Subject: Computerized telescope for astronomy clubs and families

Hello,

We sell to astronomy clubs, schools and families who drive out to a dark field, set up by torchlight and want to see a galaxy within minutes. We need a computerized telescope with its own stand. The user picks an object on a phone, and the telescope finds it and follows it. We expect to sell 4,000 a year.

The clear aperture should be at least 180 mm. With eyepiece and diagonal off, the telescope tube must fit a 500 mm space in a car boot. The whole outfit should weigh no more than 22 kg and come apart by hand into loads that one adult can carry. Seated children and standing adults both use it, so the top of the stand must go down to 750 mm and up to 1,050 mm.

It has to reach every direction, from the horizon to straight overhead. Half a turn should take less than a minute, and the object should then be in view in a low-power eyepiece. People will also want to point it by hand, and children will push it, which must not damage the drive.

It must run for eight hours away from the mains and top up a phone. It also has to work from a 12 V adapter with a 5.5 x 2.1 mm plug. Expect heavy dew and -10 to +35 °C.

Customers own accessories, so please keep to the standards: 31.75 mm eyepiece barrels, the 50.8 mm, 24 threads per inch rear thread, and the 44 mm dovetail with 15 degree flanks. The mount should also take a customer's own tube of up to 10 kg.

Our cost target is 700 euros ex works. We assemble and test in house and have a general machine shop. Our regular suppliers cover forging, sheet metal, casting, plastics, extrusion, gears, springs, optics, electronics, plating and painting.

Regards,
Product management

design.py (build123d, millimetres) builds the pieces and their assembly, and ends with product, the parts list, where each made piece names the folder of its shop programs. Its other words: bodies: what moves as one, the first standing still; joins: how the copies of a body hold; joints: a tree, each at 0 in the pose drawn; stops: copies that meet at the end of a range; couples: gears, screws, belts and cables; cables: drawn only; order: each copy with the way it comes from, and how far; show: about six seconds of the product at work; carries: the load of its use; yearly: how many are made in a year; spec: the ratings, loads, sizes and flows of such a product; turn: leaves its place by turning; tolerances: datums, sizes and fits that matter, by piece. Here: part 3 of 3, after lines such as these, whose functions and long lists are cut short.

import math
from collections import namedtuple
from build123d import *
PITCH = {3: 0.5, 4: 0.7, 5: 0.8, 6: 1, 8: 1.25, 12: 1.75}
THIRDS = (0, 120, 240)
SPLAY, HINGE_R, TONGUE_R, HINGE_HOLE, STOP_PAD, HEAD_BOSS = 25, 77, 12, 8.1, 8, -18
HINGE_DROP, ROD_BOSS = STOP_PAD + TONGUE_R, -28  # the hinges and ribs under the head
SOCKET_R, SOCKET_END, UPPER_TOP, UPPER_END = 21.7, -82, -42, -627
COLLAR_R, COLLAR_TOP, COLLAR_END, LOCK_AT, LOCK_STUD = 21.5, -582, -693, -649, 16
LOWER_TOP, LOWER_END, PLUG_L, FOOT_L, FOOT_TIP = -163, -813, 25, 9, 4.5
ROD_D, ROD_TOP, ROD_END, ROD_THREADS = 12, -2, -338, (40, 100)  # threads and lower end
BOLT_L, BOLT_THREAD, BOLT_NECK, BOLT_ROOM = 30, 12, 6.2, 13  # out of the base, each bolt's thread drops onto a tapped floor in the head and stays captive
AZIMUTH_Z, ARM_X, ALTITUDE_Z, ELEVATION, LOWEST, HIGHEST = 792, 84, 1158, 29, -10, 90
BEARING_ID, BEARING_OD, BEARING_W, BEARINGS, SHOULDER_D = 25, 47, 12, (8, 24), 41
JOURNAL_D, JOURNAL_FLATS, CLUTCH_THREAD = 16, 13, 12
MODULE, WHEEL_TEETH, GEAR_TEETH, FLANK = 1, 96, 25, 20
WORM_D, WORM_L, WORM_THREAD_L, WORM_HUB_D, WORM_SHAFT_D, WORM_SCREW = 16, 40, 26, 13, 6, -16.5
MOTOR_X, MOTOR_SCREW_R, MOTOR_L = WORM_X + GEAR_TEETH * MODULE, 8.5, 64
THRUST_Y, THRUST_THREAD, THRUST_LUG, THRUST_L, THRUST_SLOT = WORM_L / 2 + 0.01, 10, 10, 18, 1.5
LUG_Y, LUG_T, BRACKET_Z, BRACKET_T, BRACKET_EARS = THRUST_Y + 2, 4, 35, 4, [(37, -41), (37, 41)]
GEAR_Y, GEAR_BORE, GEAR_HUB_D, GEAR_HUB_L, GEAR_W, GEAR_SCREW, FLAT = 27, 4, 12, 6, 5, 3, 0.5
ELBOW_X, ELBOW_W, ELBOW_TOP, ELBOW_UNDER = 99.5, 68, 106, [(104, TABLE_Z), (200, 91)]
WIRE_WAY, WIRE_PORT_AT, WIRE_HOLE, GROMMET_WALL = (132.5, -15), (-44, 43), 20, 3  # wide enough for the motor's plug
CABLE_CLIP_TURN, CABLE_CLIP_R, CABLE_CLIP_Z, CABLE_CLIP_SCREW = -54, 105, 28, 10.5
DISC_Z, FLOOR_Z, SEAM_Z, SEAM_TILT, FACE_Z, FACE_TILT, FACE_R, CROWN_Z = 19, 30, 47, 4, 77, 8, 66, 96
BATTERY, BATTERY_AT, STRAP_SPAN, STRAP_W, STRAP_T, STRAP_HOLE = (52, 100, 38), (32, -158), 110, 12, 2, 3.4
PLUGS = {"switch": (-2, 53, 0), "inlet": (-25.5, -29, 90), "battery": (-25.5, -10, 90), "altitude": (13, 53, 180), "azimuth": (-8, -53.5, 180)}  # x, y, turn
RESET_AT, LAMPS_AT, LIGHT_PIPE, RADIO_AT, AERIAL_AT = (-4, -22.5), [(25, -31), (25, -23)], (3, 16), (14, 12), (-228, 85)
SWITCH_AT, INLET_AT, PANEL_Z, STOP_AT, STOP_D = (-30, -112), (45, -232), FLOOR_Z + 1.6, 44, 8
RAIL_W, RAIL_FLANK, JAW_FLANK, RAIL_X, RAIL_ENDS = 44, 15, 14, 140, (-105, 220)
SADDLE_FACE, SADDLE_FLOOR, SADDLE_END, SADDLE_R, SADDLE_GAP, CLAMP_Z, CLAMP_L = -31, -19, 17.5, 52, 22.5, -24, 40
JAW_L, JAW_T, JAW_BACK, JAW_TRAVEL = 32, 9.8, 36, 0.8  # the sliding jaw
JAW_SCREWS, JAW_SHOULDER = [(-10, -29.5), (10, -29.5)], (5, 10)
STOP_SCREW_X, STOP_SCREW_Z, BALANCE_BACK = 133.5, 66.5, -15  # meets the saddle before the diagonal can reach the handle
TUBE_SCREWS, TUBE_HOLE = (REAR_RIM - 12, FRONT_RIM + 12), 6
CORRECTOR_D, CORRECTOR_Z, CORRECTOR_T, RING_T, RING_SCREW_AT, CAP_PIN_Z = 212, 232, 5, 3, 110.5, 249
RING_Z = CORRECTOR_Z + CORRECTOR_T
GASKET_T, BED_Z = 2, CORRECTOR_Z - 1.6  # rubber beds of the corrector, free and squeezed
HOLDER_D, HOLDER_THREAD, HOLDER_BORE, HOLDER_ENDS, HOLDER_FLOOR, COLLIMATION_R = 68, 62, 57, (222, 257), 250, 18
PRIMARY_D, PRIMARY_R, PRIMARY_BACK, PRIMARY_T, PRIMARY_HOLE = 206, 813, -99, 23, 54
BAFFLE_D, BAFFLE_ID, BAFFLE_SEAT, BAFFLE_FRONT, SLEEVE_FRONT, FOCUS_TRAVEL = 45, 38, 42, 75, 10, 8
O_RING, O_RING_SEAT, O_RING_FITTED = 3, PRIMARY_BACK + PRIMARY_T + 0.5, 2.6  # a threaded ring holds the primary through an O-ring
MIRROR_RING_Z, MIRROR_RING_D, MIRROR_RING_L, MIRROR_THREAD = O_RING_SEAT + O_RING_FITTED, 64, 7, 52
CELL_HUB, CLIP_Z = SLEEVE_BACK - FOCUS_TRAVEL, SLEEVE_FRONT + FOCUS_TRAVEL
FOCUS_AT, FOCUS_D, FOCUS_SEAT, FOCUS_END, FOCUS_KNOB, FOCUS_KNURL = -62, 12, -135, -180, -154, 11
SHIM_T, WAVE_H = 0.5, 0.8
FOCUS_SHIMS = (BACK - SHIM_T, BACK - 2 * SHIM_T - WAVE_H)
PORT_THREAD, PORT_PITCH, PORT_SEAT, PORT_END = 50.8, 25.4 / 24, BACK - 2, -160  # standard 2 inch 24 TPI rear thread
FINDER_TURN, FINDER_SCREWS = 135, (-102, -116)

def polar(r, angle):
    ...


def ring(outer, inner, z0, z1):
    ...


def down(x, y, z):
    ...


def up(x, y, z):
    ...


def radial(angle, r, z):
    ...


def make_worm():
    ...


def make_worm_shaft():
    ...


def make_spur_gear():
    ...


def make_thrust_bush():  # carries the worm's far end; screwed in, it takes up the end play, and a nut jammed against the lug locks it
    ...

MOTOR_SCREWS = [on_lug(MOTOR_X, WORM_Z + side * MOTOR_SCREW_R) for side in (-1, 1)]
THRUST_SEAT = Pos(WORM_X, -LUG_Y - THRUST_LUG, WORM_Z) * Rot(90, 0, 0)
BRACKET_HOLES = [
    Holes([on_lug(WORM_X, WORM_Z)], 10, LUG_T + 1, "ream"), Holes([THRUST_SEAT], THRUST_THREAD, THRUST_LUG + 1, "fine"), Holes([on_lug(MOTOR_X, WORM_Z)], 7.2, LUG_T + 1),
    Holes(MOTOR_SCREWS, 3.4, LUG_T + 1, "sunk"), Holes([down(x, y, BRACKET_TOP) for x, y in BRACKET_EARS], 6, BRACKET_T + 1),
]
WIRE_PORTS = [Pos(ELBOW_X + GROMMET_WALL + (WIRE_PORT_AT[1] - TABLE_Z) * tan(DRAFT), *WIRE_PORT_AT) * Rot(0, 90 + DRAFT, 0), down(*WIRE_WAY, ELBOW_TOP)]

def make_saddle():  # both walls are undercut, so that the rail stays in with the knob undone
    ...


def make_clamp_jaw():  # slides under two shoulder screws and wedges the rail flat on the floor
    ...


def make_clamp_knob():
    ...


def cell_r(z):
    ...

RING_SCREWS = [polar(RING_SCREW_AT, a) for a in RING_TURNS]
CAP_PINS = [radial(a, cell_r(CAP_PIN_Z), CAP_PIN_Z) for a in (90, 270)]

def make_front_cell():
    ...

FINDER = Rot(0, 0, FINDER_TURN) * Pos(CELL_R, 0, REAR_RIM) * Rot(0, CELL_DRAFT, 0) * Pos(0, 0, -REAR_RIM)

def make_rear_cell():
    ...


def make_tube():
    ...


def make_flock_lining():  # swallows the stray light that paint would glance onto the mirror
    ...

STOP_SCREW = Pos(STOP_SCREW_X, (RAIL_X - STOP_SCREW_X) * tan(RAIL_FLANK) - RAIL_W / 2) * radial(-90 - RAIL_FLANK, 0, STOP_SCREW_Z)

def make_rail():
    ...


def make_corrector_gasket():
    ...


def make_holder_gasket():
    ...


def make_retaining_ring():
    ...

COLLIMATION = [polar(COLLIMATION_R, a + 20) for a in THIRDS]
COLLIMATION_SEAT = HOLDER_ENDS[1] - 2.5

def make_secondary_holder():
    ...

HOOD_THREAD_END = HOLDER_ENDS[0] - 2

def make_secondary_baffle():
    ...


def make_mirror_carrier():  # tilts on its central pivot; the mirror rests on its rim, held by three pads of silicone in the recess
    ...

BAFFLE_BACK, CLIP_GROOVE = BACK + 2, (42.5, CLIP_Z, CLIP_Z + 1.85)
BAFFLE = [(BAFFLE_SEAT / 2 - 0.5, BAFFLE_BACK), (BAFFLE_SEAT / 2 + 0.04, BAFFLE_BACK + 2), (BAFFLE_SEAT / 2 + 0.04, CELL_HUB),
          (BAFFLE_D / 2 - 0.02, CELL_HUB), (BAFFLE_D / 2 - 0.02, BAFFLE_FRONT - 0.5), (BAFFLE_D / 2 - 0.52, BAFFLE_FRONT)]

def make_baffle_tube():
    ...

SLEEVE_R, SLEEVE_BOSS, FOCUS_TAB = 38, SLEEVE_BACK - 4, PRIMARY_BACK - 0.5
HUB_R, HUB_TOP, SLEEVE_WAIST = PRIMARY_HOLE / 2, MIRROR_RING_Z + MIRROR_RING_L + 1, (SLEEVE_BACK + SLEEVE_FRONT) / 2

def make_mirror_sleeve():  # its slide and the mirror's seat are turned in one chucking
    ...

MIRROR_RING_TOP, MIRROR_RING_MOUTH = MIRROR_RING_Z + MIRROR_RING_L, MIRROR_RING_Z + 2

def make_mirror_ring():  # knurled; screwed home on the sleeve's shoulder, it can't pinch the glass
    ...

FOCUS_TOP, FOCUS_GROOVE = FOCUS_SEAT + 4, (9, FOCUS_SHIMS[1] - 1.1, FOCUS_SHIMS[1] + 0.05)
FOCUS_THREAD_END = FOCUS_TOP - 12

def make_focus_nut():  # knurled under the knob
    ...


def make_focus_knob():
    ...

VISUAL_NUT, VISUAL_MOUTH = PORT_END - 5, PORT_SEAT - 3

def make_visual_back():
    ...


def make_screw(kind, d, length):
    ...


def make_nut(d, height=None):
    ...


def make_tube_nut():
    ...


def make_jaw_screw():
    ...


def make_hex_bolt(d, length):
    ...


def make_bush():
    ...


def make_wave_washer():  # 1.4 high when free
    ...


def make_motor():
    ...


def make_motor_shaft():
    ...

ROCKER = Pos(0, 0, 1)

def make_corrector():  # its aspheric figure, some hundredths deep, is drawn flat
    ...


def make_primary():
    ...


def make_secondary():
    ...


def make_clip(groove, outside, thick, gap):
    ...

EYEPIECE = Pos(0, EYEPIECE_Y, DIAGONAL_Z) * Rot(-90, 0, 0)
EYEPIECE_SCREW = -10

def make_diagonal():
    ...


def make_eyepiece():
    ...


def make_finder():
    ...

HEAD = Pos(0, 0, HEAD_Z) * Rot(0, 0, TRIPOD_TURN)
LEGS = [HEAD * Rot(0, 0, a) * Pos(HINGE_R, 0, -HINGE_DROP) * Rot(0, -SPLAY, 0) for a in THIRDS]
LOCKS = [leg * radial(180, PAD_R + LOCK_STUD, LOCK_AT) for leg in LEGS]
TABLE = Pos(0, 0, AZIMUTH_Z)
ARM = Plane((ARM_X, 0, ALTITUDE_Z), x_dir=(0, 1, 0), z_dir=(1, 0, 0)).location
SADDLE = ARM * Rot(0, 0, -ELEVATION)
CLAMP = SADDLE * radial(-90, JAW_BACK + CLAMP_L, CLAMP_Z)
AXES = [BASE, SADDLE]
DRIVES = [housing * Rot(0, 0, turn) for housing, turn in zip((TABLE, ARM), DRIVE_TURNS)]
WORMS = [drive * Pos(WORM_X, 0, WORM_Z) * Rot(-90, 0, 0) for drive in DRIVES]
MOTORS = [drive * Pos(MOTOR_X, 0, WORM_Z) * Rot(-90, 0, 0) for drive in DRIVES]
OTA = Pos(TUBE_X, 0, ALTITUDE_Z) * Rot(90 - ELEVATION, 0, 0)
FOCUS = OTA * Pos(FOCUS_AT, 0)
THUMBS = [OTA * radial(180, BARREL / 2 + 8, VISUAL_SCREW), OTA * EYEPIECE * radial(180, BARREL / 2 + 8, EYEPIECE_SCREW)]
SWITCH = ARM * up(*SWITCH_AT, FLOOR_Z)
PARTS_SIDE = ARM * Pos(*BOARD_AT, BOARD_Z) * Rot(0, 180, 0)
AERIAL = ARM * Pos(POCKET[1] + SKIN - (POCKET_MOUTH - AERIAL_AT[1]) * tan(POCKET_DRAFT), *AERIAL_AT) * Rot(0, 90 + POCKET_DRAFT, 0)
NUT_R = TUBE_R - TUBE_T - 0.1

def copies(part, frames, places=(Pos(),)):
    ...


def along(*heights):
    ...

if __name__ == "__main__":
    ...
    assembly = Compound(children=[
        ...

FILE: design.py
        *copies(make_screw("cap", 5, 12), DRIVES, BRACKET_HOLES[-1].places),  # Bracket screw
        *copies(make_bush(), WORMS, [up(0, 0, LUG_Y)]),  # Worm bush

        *copies(make_thrust_bush(), WORMS, [up(0, 0, -THRUST_Y)]),  # Thrust bush
        *copies(make_nut(THRUST_THREAD), DRIVES, [THRUST_SEAT]),  # Thrust nut
        *copies(make_worm(), WORMS),  # Worm
        *copies(make_worm_shaft(), WORMS),  # Worm shaft
        *copies(make_spur_gear(), WORMS + MOTORS, along(GEAR_Y)),  # Spur gear
        *copies(make_screw("set", 3, 4), WORMS + MOTORS, [radial(-90, GEAR_BORE / 2 - FLAT + 4, GEAR_Y + GEAR_SCREW)]),  # Set screw
        *copies(make_screw("set", 3, 4), WORMS, [radial(-90, WORM_SHAFT_D / 2 - FLAT + 4, WORM_SCREW)]),  # Set screw
        *copies(make_motor(), MOTORS, along(LUG_Y)),  # Motor
        *copies(make_motor_shaft(), MOTORS, along(LUG_Y)),  # Motor shaft
        *copies(make_screw("sunk", 3, 8), DRIVES, MOTOR_SCREWS),  # Motor screw
        SADDLE * make_saddle(),  # Saddle-1
        SADDLE * make_clamp_jaw(),  # Clamp jaw-1
        *copies(make_jaw_screw(), [SADDLE], [up(x, y, SADDLE_FLOOR) for x, y in JAW_SCREWS]),  # Jaw screw
        CLAMP * make_hex_bolt(6, CLAMP_L),  # Clamp screw-1
        CLAMP * make_clamp_knob(),  # Clamp knob-1
        OTA * make_rail(),  # Rail-1
        OTA * STOP_SCREW * make_screw("cap", 4, 8),  # Stop screw-1
        OTA * make_tube(),  # Tube-1
        OTA * make_flock_lining(),  # Flock lining-1
        OTA * make_front_cell(),  # Front cell-1
        OTA * make_rear_cell(),  # Rear cell-1
        *copies(make_screw("button", 5, 12), [OTA], [radial(a, cell_r(z) + 0.05, z) for z in TUBE_SCREWS for a in THIRDS[1:]]),  # Tube screw
        *copies(make_tube_nut(), [OTA], [radial(a + 180, -NUT_R, z) for z in TUBE_SCREWS for a in THIRDS[1:]]),  # Tube nut
        OTA * radial(180, -NUT_R, TUBE_SCREWS[0]) * make_tube_nut(),  # Tube nut-5
        OTA * radial(0, RAIL_X, TUBE_SCREWS[0]) * make_screw("sunk", 5, 35),  # Rear rail screw-1
        OTA * radial(180, -NUT_R, TUBE_SCREWS[1]) * make_screw("button", 5, 16),  # Front rail screw-1
        OTA * make_corrector_gasket(),  # Corrector gasket-1
        OTA * make_holder_gasket(),  # Holder gasket-1
        OTA * make_corrector(),  # Corrector-1
        OTA * make_retaining_ring(),  # Retaining ring-1
        *copies(make_screw("pan", 3, 10), [OTA], [down(x, y, RING_Z + RING_T) for x, y in RING_SCREWS]),  # Ring screw

        *copies(ring(2.5, 0, 0, 6), [OTA], [pin * Pos(0, 0, -4.5) for pin in CAP_PINS]),  # Cap pin
        OTA * make_secondary_holder(),  # Secondary holder-1
        OTA * make_secondary_baffle(),  # Secondary baffle-1
        OTA * make_mirror_carrier(),  # Mirror carrier-1
        OTA * make_secondary(),  # Secondary mirror-1
        *copies(make_screw("pan", 3, 16), [OTA], [down(x, y, COLLIMATION_SEAT) for x, y in COLLIMATION]),  # Collimation screw
        OTA * make_baffle_tube(),  # Baffle tube-1
        OTA * Pos(0, 0, CLIP_Z) * make_clip(CLIP_GROOVE[0], 52, 1.75, 5.6),  # Baffle clip-1
        OTA * make_mirror_sleeve(),  # Mirror sleeve-1
        OTA * make_primary(),  # Primary mirror-1

        OTA * Pos(0, 0, O_RING_SEAT + O_RING_FITTED / 2) * Torus(HUB_R + O_RING / 2, O_RING / 2),  # Mirror O-ring-1
        OTA * make_mirror_ring(),  # Mirror ring-1
        FOCUS * Pos(0, 0, PRIMARY_BACK - 1) * ring(6, 0, -60, 0),  # Focus screw-1
        FOCUS * up(0, 0, SLEEVE_BOSS) * make_nut(6, 3),  # Jam nut-1
        FOCUS * make_focus_nut(),  # Focus nut-1
        *copies(ring(18, FOCUS_D + 0.05, 0, SHIM_T), [FOCUS], along(*FOCUS_SHIMS)),  # Focus shim
        FOCUS * Pos(0, 0, FOCUS_SHIMS[0] - WAVE_H) * make_wave_washer(),  # Wave washer-1
        FOCUS * Pos(0, 0, FOCUS_GROOVE[1]) * make_clip(FOCUS_GROOVE[0], 18.5, 1.1, 7.6),  # Focus clip-1
        FOCUS * make_focus_knob(),  # Focus knob-1
        OTA * make_visual_back(),  # Visual back-1
        OTA * make_diagonal(),  # Diagonal-1
        OTA * EYEPIECE * make_eyepiece(),  # Eyepiece-1
        *copies(make_screw("thumb", 4, 8), THUMBS),  # Thumb screw
        OTA * FINDER * make_finder(),  # Finder-1
        *copies(make_screw("button", 4, 10), [OTA * FINDER], [radial(0, 4, z) for z in FINDER_SCREWS]),  # Finder screw
    ])


# ---------------------------------------------------------------- the product
BLACK, PLASTIC, ANODISED = "#232326 paint", "#232326 plastic", "#151517 anodised aluminium"
DIE_CAST, ALLOY, STEEL, BRASS = "aluminium A380", "aluminium 6061-T6", "stainless steel 303", "brass C360"
X, Y, Z, BACKWARD = (1, 0, 0), (0, 1, 0), (0, 0, 1), (0, 0, -1)


def made(material, finish, *names, **more):
    return {name: {"folder": name.lower().replace(" ", "_"), "material": material, "finish": finish, **more} for name in names}


def unit(name, material, finish, grams, **more):
    return {"bought": name, "material": material, "finish": finish, "grams": grams, **more}


def thread(male, d, z0, z1, pitch=None, frame=Pos()):
    return {"male": male, "d": d, "pitch": pitch or PITCH[d], "from": at(frame, 0, 0, z0), "to": at(frame, 0, 0, z1)}


def n(piece, *numbers):
    return [f"{piece}-{k}" for k in numbers]


def each(k, *pieces):
    return [f"{piece}-{k}" for piece in pieces]


def pair(k, *pieces):
    """The two copies that axis or leg k has of each piece."""
    return [name for piece in pieces for name in n(piece, 2 * k - 1, 2 * k)]


def at(frame, *point):
    return list((frame * Pos(*point)).position)


def way(frame, direction=Z):
    return list(Vector(at(frame, *direction)) - frame.position)


def joint(name, kind, on, frame, direction=Z, **more):
    return {"name": name, "type": kind, "on": on, "moves": name, "at": at(frame), "axis": way(frame, direction), **more}


def put(names, frame=Pos(), direction=Z, travel=40):
    return {"put": [names] if isinstance(names, str) else names, "from": way(frame, direction), "travel": travel}


def steered(names, frame, *moves):
    return {"put": names, "path": [way(frame, move) for move in moves]}


def group(name, steps, *move):
    return [{"group": name, "steps": steps}, put("@" + name, *move)]


def shaft_stack(k):
    return each(k, "Axis shaft", "Bearing spacer", "Bearing nut", "Drive plate", "Clutch plate", "Disc spring", "Clutch washer", "End washer", "End screw") + pair(
        k, "Bearing inner ring", "Clutch lining") + n("Shaft screw", 3 * k - 2, 3 * k - 1, 3 * k)


def axis_steps(k):
    """Bearings, shaft, clutch and worm drive go into turntable (1) or arm (2)."""
    axis, drive, worm = AXES[k - 1], DRIVES[k - 1], WORMS[k - 1]
    first, second = 2 * k - 1, 2 * k
    return [
        put(each(first, "Bearing outer ring", "Bearing inner ring"), axis, BACKWARD), put(f"Bearing spacer-{k}", axis),
        put(each(second, "Bearing outer ring", "Bearing inner ring"), axis), put(f"Axis shaft-{k}", axis, BACKWARD, 90),
        *[put(name, axis, Z, 60) for name in (f"Bearing nut-{k}", f"Drive plate-{k}", f"Clutch lining-{first}", f"Worm wheel-{k}", f"Clutch lining-{second}",
                                              f"Clutch plate-{k}", f"Disc spring-{k}", f"Clutch washer-{k}")],
        {"group": f"drive {k}", "steps": [
            {"put": [f"Worm bracket-{k}"]}, put(f"Worm bush-{k}", worm, BACKWARD, 8), put(f"Worm-{k}", drive), put(f"Worm shaft-{k}", worm, Z, 70), put(f"Set screw-{k + 4}", drive),
            put(f"Thrust bush-{k}", worm, BACKWARD), put(f"Thrust nut-{k}", worm, BACKWARD), put(each(k, "Motor", "Motor shaft"), worm, BACKWARD, 20), put(pair(k, "Motor screw"), worm),
            put(f"Spur gear-{k}", worm), put(f"Spur gear-{k + 2}", worm), put(n("Set screw", k, k + 2), drive)]},
        steered([f"@drive {k}"], drive, (3.5, 0, 0), (0, 0, 80)), put(pair(k, "Bracket screw"), drive),
    ]


def handwheel_steps(k):
    axis = AXES[k - 1]
    wheel = [{"put": [f"Handwheel nut-{k}"]}, put(f"Handwheel-{k}", axis), put(f"Handwheel rim-{k}", axis)]
    return [*group(f"handwheel {k}", wheel, axis), put(f"End washer-{k}", axis), put(f"End screw-{k}", axis)]


def leg_steps(k):
    leg = LEGS[k - 1]
    parts = [{"put": [f"Lower leg-{k}"]}, put(f"Leg plug-{k}", leg), put(f"Lock pad-{k}", leg, BACKWARD, 260), put(f"Leg collar-{k}", leg, BACKWARD, 260),
             put(f"Foot-{k}", leg, BACKWARD), put(f"Upper leg-{k}", leg, Z, 500), put(f"Leg socket-{k}", leg, Z, 50), put(f"Leg lock-{k}", LOCKS[k - 1]),
             put(f"Friction washer-{2 * k - 1}", leg, Y, 10), put(f"Friction washer-{2 * k}", leg, (0, -1, 0), 10)]
    return [*group(f"leg {k}", parts, HEAD, BACKWARD, 50), put(f"Hinge washer-{2 * k - 1}", leg, Y, 5), put(f"Hinge bolt-{k}", leg, Y, 65),
            *[steered([name], leg, (0, -25, 0), (-20, 0, -45)) for name in (f"Hinge washer-{2 * k}", f"Hinge nut-{k}")]]


def outward(a, r=1):
    return (*polar(r, a), 0)


def tube_nut(k, a):
    return steered([f"Tube nut-{k}"], OTA, outward(a, -30), (0, 0, 400))


def tube_screws(first):
    return [step for k, a in enumerate(THIRDS[1:], first) for step in (put(f"Tube screw-{k}", OTA, outward(a)), tube_nut(k, a))]


TWO_WIRES = [(-1, -1.25, 1.3, "red"), (1, 1.25, 1.3, "black")]  # side, pin, diameter, colour
PACK_WIRES = [(-1, -2.5, 1.3, "red"), (1, 0, 1.3, "black"), (0, 2.5, 1, "white")]
MOTOR_WIRES = [(-1, -5, 1.3, "red"), (1, -3, 1.3, "black"), (0, 2, 1.6, "grey")]


def leads(part, gap, plug, route, cores=TWO_WIRES):
    """Wires from a part's terminals, which lie a gap apart along its x, to a plug on the board."""
    x, y, turn = PLUGS[plug]
    end = PARTS_SIDE * Pos(x, y) * Rot(0, 0, turn)
    return [{"d": d, "finish": colour + " plastic", "through": [
        ["azimuth", at(part, side * gap / 2, 0, 0), way(part)], *[["azimuth", at(place, 1.5 * side, 0, 0)] for place in route],
        ["azimuth", at(end, pin, 0, 8), way(end, BACKWARD)], ["azimuth", at(end, pin, 0, 0), way(end, BACKWARD)]]} for side, pin, d, colour in cores]


AZIMUTH_LEADS = [TABLE * Pos(*p) * Rot(0, 0, turn) for *p, turn in (
    (-20, -96, 42, 90), (0, -104, 33, 90), *[(*polar(CABLE_CLIP_R, CABLE_CLIP_TURN + a), CABLE_CLIP_Z + 3.7, CABLE_CLIP_TURN + 180) for a in (-15, -3, 3)],
    (73, -66, 34, 170), (78, -48, 41, 140), (92, *WIRE_PORT_AT, 90), (108, *WIRE_PORT_AT, 90), (124, -30, 66, 90), (*WIRE_WAY, ELBOW_TOP - 8, 90), (*WIRE_WAY, ELBOW_TOP + 5, 90), (ARM_X + 39, -18, ELBOW_TOP + 12, 90))]


OPTICS = [
    {"put": ["Rear cell-1"]}, put("Baffle tube-1", OTA), put("Focus nut-1", OTA, Z, 60),
    *[put(name, OTA, BACKWARD) for name in ("Focus shim-1", "Wave washer-1", "Focus shim-2")], put("Focus clip-1", OTA, (-1, 0, 0), 20), put("Focus knob-1", OTA, BACKWARD),
    put("Tube-1", OTA), *tube_screws(1), put("Rail-1", OTA, X), put("Rear rail screw-1", OTA, X), tube_nut(5, 0), put("Stop screw-1", OTA * STOP_SCREW, Z, 15),
    put("Flock lining-1", OTA, Z, 300),
    *group("primary", [{"put": ["Mirror sleeve-1"]}, put("Focus screw-1", OTA, BACKWARD, 15), put("Jam nut-1", OTA, BACKWARD, 60),
                       *[put(name, OTA, Z, 120) for name in each(1, "Primary mirror", "Mirror O-ring", "Mirror ring")]], OTA, Z, 400),
    put("Baffle clip-1", OTA, Z, 250), put("Front cell-1", OTA), steered(["Front rail screw-1"], OTA, outward(0, -40), (0, 0, 100)), *tube_screws(3),
    put("Corrector gasket-1", OTA),
    *group("corrector", [
        {"put": ["Secondary holder-1"]}, put("Corrector-1", OTA, BACKWARD), put("Holder gasket-1", OTA, BACKWARD), put("Secondary baffle-1", OTA, BACKWARD),
        *group("secondary", [{"put": ["Mirror carrier-1"]}, put("Secondary mirror-1", OTA, BACKWARD)], OTA, BACKWARD, 60), put(n("Collimation screw", 1, 2, 3), OTA)], OTA, Z, 60),
    put("Retaining ring-1", OTA), put(n("Ring screw", *range(1, 7)), OTA), put("Cap pin-1", OTA, outward(90)), put("Cap pin-2", OTA, outward(270)),
    put("Visual back-1", OTA, BACKWARD), put("Diagonal-1", OTA, BACKWARD), put("Eyepiece-1", OTA, Y), put(n("Thumb screw", 1, 2), OTA, outward(180), 15),
    put("Finder-1", OTA, outward(FINDER_TURN)), put(n("Finder screw", 1, 2), OTA, outward(FINDER_TURN)),
]
SOCKETS = ["USB socket-1", *n("AUX socket", 1, 2), "Gyroscope-1"]  # and the chip that is soldered on with them
FORK = [
    {"put": ["Arm-1"]}, *axis_steps(2), put("Saddle-1", ARM, BACKWARD), put(n("Shaft screw", 4, 5, 6), ARM, BACKWARD),
    put("Clamp jaw-1", ARM, BACKWARD), put(n("Jaw screw", 1, 2), ARM, BACKWARD),
    *group("clamp knob", [{"put": ["Clamp screw-1"]}, put("Clamp knob-1", CLAMP)], CLAMP, Z, 50),
    put(each(1, "Power switch", "Rocker"), ARM, BACKWARD), put("Power inlet-1", ARM, BACKWARD), put("Inlet nut-1", ARM), put(n("Light pipe", 1, 2), ARM, BACKWARD),
    *group("board", [{"put": ["Control board-1"]}, put(SOCKETS, PARTS_SIDE)], ARM, Z, 60), put("Battery-1", ARM, Z, 60),
    *group("strap", [{"put": ["Battery strap-1"]}, put("Battery pad-1", ARM, BACKWARD)], ARM), put(n("Pan screw", *range(3, 9)), ARM),
]
MOUNT = [
    {"put": ["Turntable-1"]}, put("Grommet-1", WIRE_PORTS[0], Z, 100), put("Grommet-2"), put("Cable clip-1"), put("Clip washer-1"), put("Clip screw-1"),
    *axis_steps(1), put("Deck cover-1", TABLE, Z, 70), put(n("Pan screw", 1, 2)), put("Handle-1"), put(n("Handle screw", 1, 2, 3), TABLE, BACKWARD),
    *handwheel_steps(1), *group("fork", FORK), put(n("Arm screw", 1, 2, 3, 4), TABLE, BACKWARD, 90),
    *group("cover", [{"put": ["Arm cover-1"]}, steered(["Aerial-1"], AERIAL, (0, 0, 5), (60, 0, 0))], ARM, Z, 60),
    put(n("Cover screw", *range(1, 6)), ARM, BACKWARD, 60), *handwheel_steps(2), put("Base-1", TABLE, BACKWARD), put(n("Shaft screw", 1, 2, 3), TABLE, BACKWARD),
]
THREE = (1, 2, 3)
AXIS_NAMES = {1: "azimuth", 2: "altitude"}
LEG_OUT, LEG_IN = LOWER_TOP - PLUG_L - UPPER_END, COLLAR_END - LOWER_END - FOOT_L
ALTITUDE_RANGE = [LOWEST - ELEVATION, HIGHEST - ELEVATION]
TRAY_DOWN, ALL_ROUND = 50, [-180, 180]
TRAY_FREE = {"tray nut": -360 * TRAY_DOWN / PITCH[ROD_D]}
MOTOR = "gear motor 25 mm, 12 V, 100 rpm, 0.3 N m, 500-line encoder"
ROCKER_SWITCH = "rectangular rocker switch 21 x 15, cut-out 19.2 x 13, 1-pole, 6 A"

product = {
    "name": "Computerized Schmidt-Cassegrain telescope",
    "yearly": 4000,
    "pieces": {
        **made(DIE_CAST, BLACK, "Leg socket", "Leg collar", "Tray", "Base", "Turntable", "Handle", "Arm", "Saddle", "Front cell"),
        **made(DIE_CAST, BLACK, "Mirror sleeve", threads=[thread(True, MIRROR_THREAD, MIRROR_RING_MOUTH, HUB_TOP, 1)]),
        **made(DIE_CAST, BLACK, "Tripod head", threads=[thread(False, ROD_D, ROD_BOSS, 4)]),
        **made(DIE_CAST, BLACK, "Rear cell", threads=[thread(True, PORT_THREAD, PORT_END, PORT_SEAT - 2, PORT_PITCH)]),
        **made(DIE_CAST, "aluminium", "Worm bracket", threads=[thread(False, THRUST_THREAD, 0, -THRUST_LUG, 1, THRUST_SEAT)]),
        **made(DIE_CAST, "aluminium", "Lock pad"),
        **made("stainless steel 304", "polished stainless steel", "Upper leg", "Lower leg"),
        **made(STEEL, "polished stainless steel", "Tray rod",
               threads=[thread(True, ROD_D, ROD_TOP - ROD_THREADS[0], ROD_TOP), thread(True, ROD_D, ROD_END, ROD_END + ROD_THREADS[1])]),
        **made("ASA", PLASTIC, "Deck cover", "Arm cover", "Retaining ring", "Leg plug"),
        **made("PA6-GF30", PLASTIC, "Handwheel", "Clamp knob", "Foot"),
        **made("foam", "black foam", "Battery pad"),
        **made("rubber EPDM", "black rubber", "Focus knob", "Corrector gasket", "Holder gasket"),
        **made(STEEL, "stainless steel", "Axis shaft", "Bearing spacer", "Worm", "Worm shaft"),
        **made("stainless steel 304", "stainless steel", "Drive plate", "Clutch plate", "Battery strap"),
        **made("PET", "white plastic", "Clutch lining"),
        **made(BRASS, "brass", "Worm wheel", "Spur gear"),
        **made(BRASS, "brass", "Focus nut", threads=[thread(False, 6, FOCUS_THREAD_END, FOCUS_TOP)]),
        **made(BRASS, "brass", "Thrust bush", threads=[thread(True, THRUST_THREAD, 0, THRUST_L, 1)]),
        **made(ALLOY, "#f4661b anodised aluminium", "Handwheel rim"),
        **made(ALLOY, ANODISED, "Mirror carrier", "Baffle tube", "Clamp jaw"),
        **made(ALLOY, ANODISED, "Mirror ring", threads=[thread(False, MIRROR_THREAD, MIRROR_RING_MOUTH, MIRROR_RING_TOP, 1)]),
        **made(ALLOY, ANODISED, "Secondary holder", threads=[thread(True, HOLDER_THREAD, HOLDER_ENDS[0], CORRECTOR_Z + 1, 1)]),
        **made(ALLOY, ANODISED, "Secondary baffle", threads=[thread(False, HOLDER_THREAD, HOOD_THREAD_END, BED_Z, 1)]),
        **made(ALLOY, ANODISED, "Visual back", threads=[thread(False, PORT_THREAD, PORT_END - 1, VISUAL_MOUTH, PORT_PITCH)]),
        **made("aluminium 6063-T6", ANODISED, "Rail"),
        **made("aluminium 5052-H32", "#cfcdc8 paint", "Tube", inside="#0a0a10 paint"),
        **made("felt", "#08080c felt", "Flock lining"),
        **made("FR4", "green plastic", "Control board"),
        "Corrector": unit("Schmidt corrector plate 212 x 5, coated", "glass", "clear", 400),
        "Primary mirror": unit("spherical mirror 206, radius 813, aluminised", "glass", "chrome", 1830),
        "Secondary mirror": unit("convex mirror 54, radius 265, aluminised", "glass", "chrome", 48),
        "Diagonal": unit("star diagonal 1.25 inch with 45 degree mirror", "aluminium", ANODISED, 150, threads=[thread(False, 4, 16, 20, frame=EYEPIECE * radial(180, 0, EYEPIECE_SCREW))]),
        "Eyepiece": unit("Ploessl eyepiece 40 mm, 1.25 inch", "aluminium", ANODISED, 140),
        "Finder": unit("red-dot finder with foot", "ABS", PLASTIC, 60),
        "Bubble level": unit("circular spirit level 15 x 7", "acrylic", "#c8dc28 plastic", 2),
        "Leg lock": unit("star knob 25, M5x16 stud, DIN 6336", "zinc steel", PLASTIC, 9, threads=[thread(True, 5, 0, -LOCK_STUD)]),
        "Mounting bolt": unit("star knob 40, M8x30 captive stud, DIN 6336", "zinc steel", PLASTIC, 30, threads=[thread(True, 8, BOLT_THREAD - BOLT_L, -BOLT_L)]),
        "Tray nut": unit("star knob 50, M12 through bush", "brass", PLASTIC, 45, threads=[thread(False, ROD_D, 0, 26)]),
        "Thumb screw": unit("knurled thumb screw M4 x 8, low", "stainless steel", "stainless steel", 6, threads=[thread(True, 4, 0, -8)]),
        "Motor": unit(MOTOR, "steel", "zinc steel", 100, threads=[thread(False, 3, 0, -5, frame=Pos(0, side * MOTOR_SCREW_R)) for side in (-1, 1)]),
        "Motor shaft": unit(MOTOR, "steel", "steel", 1.7),
        "Power switch": unit(ROCKER_SWITCH, "pa66", "black plastic", 2.8),
        "Rocker": unit(ROCKER_SWITCH, "pa66", "black plastic", 0.9),
        "Battery": unit("LiFePO4 battery pack 9.6 V 4.5 Ah with protection, balancer and thermistor", "plastic", "blue plastic", 430),
        "Bearing nut": unit("self-locking bearing nut M25x1.5", "steel", "steel", 30, threads=[thread(False, BEARING_ID, 0, 7, 1.5)]),
        "Disc spring": unit("Belleville washer 25 x 12.2 x 0.9, free height 1.6, 830 N as fitted", "spring steel 51CrV4", "blackened steel", 2.6),
        "Worm bush": unit("flanged sintered bush 6 x 10 x 6, flange 14 x 2", "sintered bronze", "bronze", 3),
        "Thrust nut": unit("thin panel nut M10x1, hexagon 14, 3 thick, brass", "brass", "nickel", 2.3, threads=[thread(False, THRUST_THREAD, 0, 3, 1)]),
        "Wave washer": unit("wave spring washer 12 x 18 x 0.2, for 12 mm shaft, 25 N", "spring steel", "steel", 0.2, flexible=True),
        "Focus shim": unit("shim ring 12 x 18 x 0.5, steel, DIN 988", "steel", "steel", 0.55),
        "Grommet": unit("rubber grommet for a 20 mm hole, 20 x 15, 3 mm panel", "rubber", "black rubber", 2.2, flexible=True),
        "Cable clip": unit("nylon P-clip 5 mm, 10 wide, M4, black", "pa6", "black plastic", 0.6),
        "Friction washer": unit("plastic washer M8, 8.4 x 24 x 2, wide, nylon", "pa66", "black plastic", 0.9),
        "Jaw screw": unit("shoulder screw 5 x 10, M4, 12.9", "alloy steel", "blackened steel", 4, threads=[thread(True, 4, -2, -8)]),
        "AUX socket": unit("modular jack RJ12 6P6C, top entry, for a board", "pbt", "black plastic", 2.5),
        "USB socket": unit("USB A receptacle, vertical, for a board, 5 V 1.5 A", "brass", "nickel", 1.8),
        "Gyroscope": unit("3-axis gyroscope chip 3 x 2.5 x 0.9, for a board", "plastic", "black plastic", 0.02),
        "Light pipe": unit("press-fit light pipe 3 x 16 with crush ribs, for a 2.9 hole", "PC", "clear", 0.15),
        "Aerial": unit("self-adhesive 2.4 GHz antenna 15 x 6, with U.FL lead", "polyimide", "black plastic", 0.03),
        "Cap pin": unit("grooved pin ISO 8740 2.5 x 6", "stainless steel", "stainless steel", 0.2),
        "Baffle clip": unit("shaft circlip DIN 471 45 x 1.75, groove 42.5 x 1.85", "spring steel", "blackened steel", 7, flexible=True),
        "End washer": unit("heavy washer DIN 7349 M5, 15 x 2", "stainless steel", "stainless steel", 2.4),

        # Screws that the dew reaches are blackened stainless steel
        **{name: {"bought": size, "material": "stainless steel", "finish": "blackened steel"} for name, size in {
            "Ring screw": "ISO7045 M3x10", "Handle screw": "ISO4762 M4x12", "Arm screw": "ISO4762 M6x14", "Shaft screw": "ISO10642 M5x12", "End screw": "ISO7380 M5x10",
            "Tube screw": "ISO7380 M5x12", "Rear rail screw": "ISO10642 M5x35", "Finder screw": "ISO7380 M4x10", "Stop screw": "ISO4762 M4x8",
            "Pan screw": "ISO7045 M3x10", "Collimation screw": "ISO7045 M3x16", "Cover screw": "TAPPING 3.5x13", "Clamp screw": "ISO4017 M6x40",
            "Hinge bolt": "ISO4762 M8x60", "Hinge washer": "ISO7089 M8", "Hinge nut": "ISO7040 M8"}.items()},
        **{name: {"bought": size} for name, size in {
            "Clip screw": "ISO7045 M4x10", "Bracket screw": "ISO4762 M5x12", "Mirror O-ring": "ORING 54x3",
            "Motor screw": "ISO10642 M3x8", "Set screw": "ISO4026 M3x4", "Front rail screw": "ISO7380 M5x16", "Focus screw": "ROD M6x60",
            "Tube nut": "ISO7040 M5", "Jam nut": "ISO4035 M6", "Inlet nut": "ISO4035 M8x1", "Rod nut": "ISO4035 M12", "Handwheel nut": "ISO4032 M12",
            "Clip washer": "ISO7089 M4", "Clutch washer": "ISO7089 M12", "Focus clip": "DIN6799 9", "Bearing inner ring": "BEARING 6005", "Bearing outer ring": "BEARING 6005",
            "Power inlet": "JACK 5.5x2.1"}.items()},
    },

    "bodies": {
        # The mount also lifts off the tripod once its three mounting bolts are out
        "stand": each(1, "Tripod head", "Base") + shaft_stack(1),
        "azimuth": each(1, "Turntable", "Deck cover", "Handle", "Arm", "Arm cover", "Battery", "Battery pad", "Battery strap", "Control board",
                        "Power switch", "Power inlet", "Inlet nut", "Cable clip", "Clip washer", "Clip screw", "Aerial") + SOCKETS + n("Light pipe", 1, 2)
        + n("Pan screw", *range(1, 9)) + n("Handle screw", *THREE) + n("Grommet", 1, 2) + n("Arm screw", 1, 2, 3, 4) + n("Cover screw", *range(1, 6))
        + [name for k in AXIS_NAMES for name in each(k, "Worm bracket", "Worm bush", "Thrust bush", "Thrust nut", "Motor") + pair(k, "Bearing outer ring", "Bracket screw", "Motor screw")],
        "rocker": ["Rocker-1"],
        "altitude": ["Saddle-1"] + n("Jaw screw", 1, 2) + shaft_stack(2),
        "jaw": ["Clamp jaw-1"],
        **{f"{axis} wheel": each(k, "Worm wheel") for k, axis in AXIS_NAMES.items()},
        **{f"{axis} worm": each(k, "Worm", "Worm shaft", "Spur gear") + n("Set screw", k, k + 4) for k, axis in AXIS_NAMES.items()},
        **{f"{axis} motor": [f"Motor shaft-{k}"] + each(k + 2, "Spur gear", "Set screw") for k, axis in AXIS_NAMES.items()},
        **{f"{axis} clutch": each(k, "Handwheel", "Handwheel nut", "Handwheel rim") for k, axis in AXIS_NAMES.items()},
        "clamp": each(1, "Clamp screw", "Clamp knob"),
        # The carrier also tilts a degree on its pivot as the collimation screws are turned against each other
        "balance": each(1, "Rail", "Stop screw", "Tube", "Flock lining", "Front cell", "Rear cell", "Rear rail screw", "Front rail screw", "Corrector", "Retaining ring", "Secondary holder", "Secondary baffle",
                        "Corrector gasket", "Holder gasket", "Mirror carrier", "Secondary mirror", "Baffle tube", "Baffle clip", "Visual back", "Finder", "Focus shim")
        + pair(1, "Cap pin", "Finder screw") + n("Tube screw", 1, 2, 3, 4) + n("Tube nut", *range(1, 6)) + n("Ring screw", *range(1, 7)) + n("Collimation screw", *THREE),
        "mirror": each(1, "Mirror sleeve", "Primary mirror", "Mirror O-ring", "Mirror ring", "Focus screw", "Jam nut"),
        "focus": each(1, "Focus nut", "Focus knob", "Focus clip", "Wave washer") + ["Focus shim-2"],
        "diagonal": ["Diagonal-1"], "diagonal screw": ["Thumb screw-1"], "eyepiece": ["Eyepiece-1"], "eyepiece screw": ["Thumb screw-2"],
        **{f"leg {k}": each(k, "Leg socket", "Upper leg", "Leg collar", "Lock pad") + pair(k, "Friction washer") for k in THREE},
        **{f"extension {k}": each(k, "Lower leg", "Leg plug", "Foot") for k in THREE},
        **{f"lock {k}": each(k, "Leg lock") for k in THREE},
        "tray": ["Tray-1"],
        "tray nut": ["Tray nut-1"],
    },
    # Set, end, shaft, motor, bracket and front rail screws are also locked with compound, but listed by their threads alone
    "joins": [
        ["Bubble level-1", "Tripod head-1", "glue"], ["Power switch-1", "Arm-1", "snap"], ["Battery pad-1", "Battery strap-1", "glue"], ["Clamp knob-1", "Clamp screw-1", "overmould"],
        ["Flock lining-1", "Tube-1", "glue"], ["Baffle tube-1", "Rear cell-1", "press"], ["Primary mirror-1", "Mirror sleeve-1", "glue"], ["Secondary mirror-1", "Mirror carrier-1", "glue"],
        ["Focus knob-1", "Focus nut-1", "press"], ["Focus clip-1", "Focus nut-1", "snap"], ["Baffle clip-1", "Baffle tube-1", "snap"],
        *[[grommet, "Turntable-1", "snap"] for grommet in n("Grommet", 1, 2)],
        *[[*each(k, "Worm bush", "Worm bracket"), "press"] for k in AXIS_NAMES],
        *[[pin, "Front cell-1", "press"] for pin in n("Cap pin", 1, 2)],
        *[[socket, "Control board-1", "solder"] for socket in SOCKETS], *[[pipe, "Arm-1", "press"] for pipe in n("Light pipe", 1, 2)], ["Aerial-1", "Arm cover-1", "glue"],
        *[[*each(k, "Drive plate", "Axis shaft"), "press"] for k in AXIS_NAMES],
        *[[*each(k, a, b), how] for k in THREE for a, b, how in (
            ("Upper leg", "Leg socket", "glue"), ("Upper leg", "Leg collar", "glue"), ("Leg plug", "Lower leg", "glue"), ("Foot", "Lower leg", "glue"))],
        *[[*each(k, "Handwheel", other), how] for k in AXIS_NAMES for other, how in (("Handwheel nut", "overmould"), ("Handwheel rim", "glue"))],
        *[[name, housing, "press"] for k, housing in ((1, "Turntable-1"), (2, "Arm-1")) for name in pair(k, "Bearing outer ring")],
    ],
    "joints": [
        joint("azimuth slip", "hinge", "stand", TABLE, moves="azimuth wheel", after={"azimuth clutch": 180}, holds_by=["Clutch lining-1", "Worm wheel-1"]),
        joint("azimuth", "hinge", "azimuth wheel", TABLE),
        joint("altitude", "hinge", "azimuth", ARM, BACKWARD, moves="altitude wheel", range=ALTITUDE_RANGE),
        joint("altitude slip", "hinge", "altitude wheel", ARM, BACKWARD, moves="altitude", range=ALTITUDE_RANGE, after={"altitude clutch": 180},
              holds_by=["Clutch lining-3", "Worm wheel-2"]),
        *[joint(f"{axis} {part}", "hinge", "azimuth", frames[k - 1]) for k, axis in AXIS_NAMES.items() for part, frames in (("worm", WORMS), ("motor", MOTORS))],
        # Each handwheel also tightens 40 degrees past 0, until its spring lies flat
        *[joint(f"{AXIS_NAMES[k]} clutch", "screw", on, AXES[k - 1], pitch=PITCH[CLUTCH_THREAD], range=[0, 360]) for k, on in ((1, "stand"), (2, "altitude"))],
        joint("rocker", "hinge", "azimuth", SWITCH * ROCKER, Y, range=[0, 20], holds_by=["Rocker-1", "Power switch-1"]),
        joint("clamp", "screw", "altitude", CLAMP, pitch=1, range=[0, 23 * 360], comes_out=True),
        joint("jaw", "slide", "altitude", CLAMP, range=[0, JAW_TRAVEL], after={"clamp": 360}, holds_by=["Clamp screw-1", "Clamp jaw-1"]),
        joint("balance", "slide", "altitude", OTA, range=[BALANCE_BACK, 170], comes_out=True, after={"clamp": 360}, holds_by=["Clamp jaw-1", "Rail-1"]),
        joint("focus", "hinge", "balance", FOCUS, range=[-360 * FOCUS_TRAVEL, 360 * FOCUS_TRAVEL], holds_by=["Focus nut-1", "Focus screw-1"]),
        joint("mirror", "slide", "balance", OTA, range=[-FOCUS_TRAVEL, FOCUS_TRAVEL]),
        *[move for k, (name, on, frame) in enumerate((("diagonal", "balance", OTA * up(0, 0, 0)), ("eyepiece", "diagonal", OTA * EYEPIECE)), 1) for move in (
            joint(f"{name} screw", "screw", on, THUMBS[k - 1], pitch=PITCH[4], range=[0, 8 * 360], comes_out=True),
            joint(name, "turn-slide", on, frame, range={"slide": [0, 30], "turn": ALL_ROUND}, comes_out=True, after={f"{name} screw": 360},
                  holds_by=[f"Thumb screw-{k}", f"{name.title()}-1"]))],
        joint("tray nut", "screw", "stand", HEAD, pitch=PITCH[ROD_D], range=[-45 * 360, 0], comes_out=True),
        # Once the nut is off, the tray also slides off its rod
        joint("tray", "turn-slide", "stand", HEAD, range={"slide": [-TRAY_DOWN, 0], "turn": [0, 60]}, after={**TRAY_FREE, "tray.slide": -TRAY_DOWN}, holds_by=["Tray nut-1", "Tray-1"]),
        *[move for k, leg in enumerate(LEGS, 1) for move in (
            joint(f"leg {k}", "hinge", "stand", leg, Y, range=[0, SPLAY], lifted=True, after={**TRAY_FREE, "tray.slide": -TRAY_DOWN, "tray.turn": 60},
                  holds_by=[f"Friction washer-{2 * k}", "Tripod head-1"]),
            joint(f"lock {k}", "screw", f"leg {k}", LOCKS[k - 1], pitch=PITCH[5], range=[0, 8 * 360], comes_out=True),
            joint(f"extension {k}", "turn-slide", f"leg {k}", leg, BACKWARD, range={"slide": [-LEG_IN, LEG_OUT], "turn": ALL_ROUND}, lifted=True, after={f"lock {k}": 360},
                  holds_by=each(k, "Lock pad", "Lower leg")))],
    ],
    "stops": [
        *[{"joint": name, "at": end, "between": ["Saddle-1", "Arm-1"]} for name in ("altitude", "altitude slip") for end in ALTITUDE_RANGE],
        {"joint": "mirror", "at": -FOCUS_TRAVEL, "between": ["Mirror sleeve-1", "Rear cell-1"]}, {"joint": "mirror", "at": FOCUS_TRAVEL, "between": ["Mirror sleeve-1", "Baffle clip-1"]},
        *[{"joint": f"{axis} clutch", "at": 360, "between": each(k, "Handwheel", "End washer")} for k, axis in AXIS_NAMES.items()],
        *[{"joint": f"leg {k}", "at": end, "between": [f"Leg socket-{k}", "Tripod head-1"]} for k in THREE for end in (0, SPLAY)],
        *[{"joint": f"extension {k}.slide", "at": end, "between": each(k, *pieces)}
          for k in THREE for end, *pieces in ((-LEG_IN, "Foot", "Leg collar"), (LEG_OUT, "Leg plug", "Lock pad"))],
        {"joint": "tray.slide", "at": 0, "between": ["Tray-1", "Upper leg-1"]},
        {"joint": "jaw", "at": 0, "between": ["Clamp jaw-1", "Rail-1"]}, {"joint": "jaw", "at": JAW_TRAVEL, "between": ["Clamp jaw-1", "Jaw screw-1"]},
        {"joint": "balance", "at": BALANCE_BACK, "between": ["Stop screw-1", "Saddle-1"]},
    ],
    "couples": [
        *[{"follows": f"{axis} worm", "drive": f"{axis} motor", "ratio": -1, "between": n("Spur gear", k, k + 2)} for k, axis in AXIS_NAMES.items()],
        *[{"follows": axis, "drive": f"{axis} worm", "ratio": 1 / WHEEL_TEETH, "between": each(k, "Worm wheel", "Worm")} for k, axis in AXIS_NAMES.items()],
        {"follows": "mirror", "drive": "focus", "ratio": -PITCH[6] / 360, "between": ["Focus screw-1", "Focus nut-1"]},
    ],
    "cables": [
        *leads(SWITCH * up(3.5, 0, -20), 7, "switch", [ARM * Pos(-27, -121, 52), ARM * Pos(-27, -127, 39)]),
        *leads(ARM * Pos(*INLET_AT, FLOOR_Z + 13), 4, "inlet", [ARM * Pos(*p) * Rot(0, 0, 90) for p in ((34, -226, 50), (18, -222, 42), (4, -218, 37))]),
        *leads(ARM * Pos(14, BATTERY_AT[1] - BATTERY[1] / 2, 45) * Rot(90, 0, 0), 4, "battery", [ARM * Pos(7, -213, 41) * Rot(0, 0, 90), ARM * Pos(1, -205, 37)], PACK_WIRES),
        *leads(MOTORS[1] * up(0, 0, LUG_Y - MOTOR_L), 8, "altitude", [ARM * Pos(-44, -99, 50), ARM * Pos(-41, -112, 48), ARM * Pos(-42, -127, 38)], MOTOR_WIRES),
        *leads(MOTORS[0] * up(0, 0, LUG_Y - MOTOR_L), 8, "azimuth", AZIMUTH_LEADS, MOTOR_WIRES),
        {"d": 1.1, "finish": "black plastic", "through": [["azimuth", at(*p)] for p in (
            (PARTS_SIDE, RADIO_AT[0] + 6, RADIO_AT[1] + 6, 3), (PARTS_SIDE, 0, 0, 9), (ARM, 3, -210, 45), (ARM, 4, -214, 75), (AERIAL, 0, 7, 0.7))]},
    ],
    "order": [
        {"put": ["Tripod head-1"]}, put("Bubble level-1"), *[step for k in THREE for step in leg_steps(k)],
        *group("rod", [{"put": ["Tray rod-1"]}, put("Rod nut-1")], HEAD, BACKWARD), put("Tray-1", HEAD, BACKWARD, 100), put("Tray nut-1", HEAD, BACKWARD, 100), *group("mount", MOUNT),
        *[steered([f"Mounting bolt-{k}"], HEAD, (0, 0, -32), outward(a + 60, 600)) for k, a in enumerate(THIRDS, 1)],
        *group("optical tube", OPTICS, OTA, Z, 170),
    ],
    "show": [
        {"move": {"azimuth motor": 50 * WHEEL_TEETH, "altitude motor": -50 * WHEEL_TEETH}, "seconds": 2.5},
        {"move": {"azimuth motor": -20 * WHEEL_TEETH, "altitude motor": 20 * WHEEL_TEETH}, "seconds": 2.5},
        {"move": {"focus": 1440}, "seconds": 1},
    ],
    # The mirror's slide must neither bind nor rock
    "tolerances": {"Mirror sleeve": {"features": [{"at": [BAFFLE_D / 2, 0, SLEEVE_WAIST], "size": "H6"}]},
                   "Baffle tube": {"features": [{"at": [BAFFLE[-2][0], 0, SLEEVE_WAIST], "size": "h6"}]}},
    "carries": [{"on": ["Saddle-1"], "newtons": 110}],
    "spec": {
        "grams": 18400, "volts": 9.6, "run_hours": 10,
        "work": [{"drive": "focus", "by": "finger", "out": "mirror", "travel": 2 * FOCUS_TRAVEL, "newtons": 20},
                 {"drive": "altitude motor", "by": "motor", "out": "altitude", "travel": 360 / WHEEL_TEETH, "newtons": 2000, "rated": 300}],
        "loads": [{"joint": "tray nut", "newton_metres": 2}],
    },
}
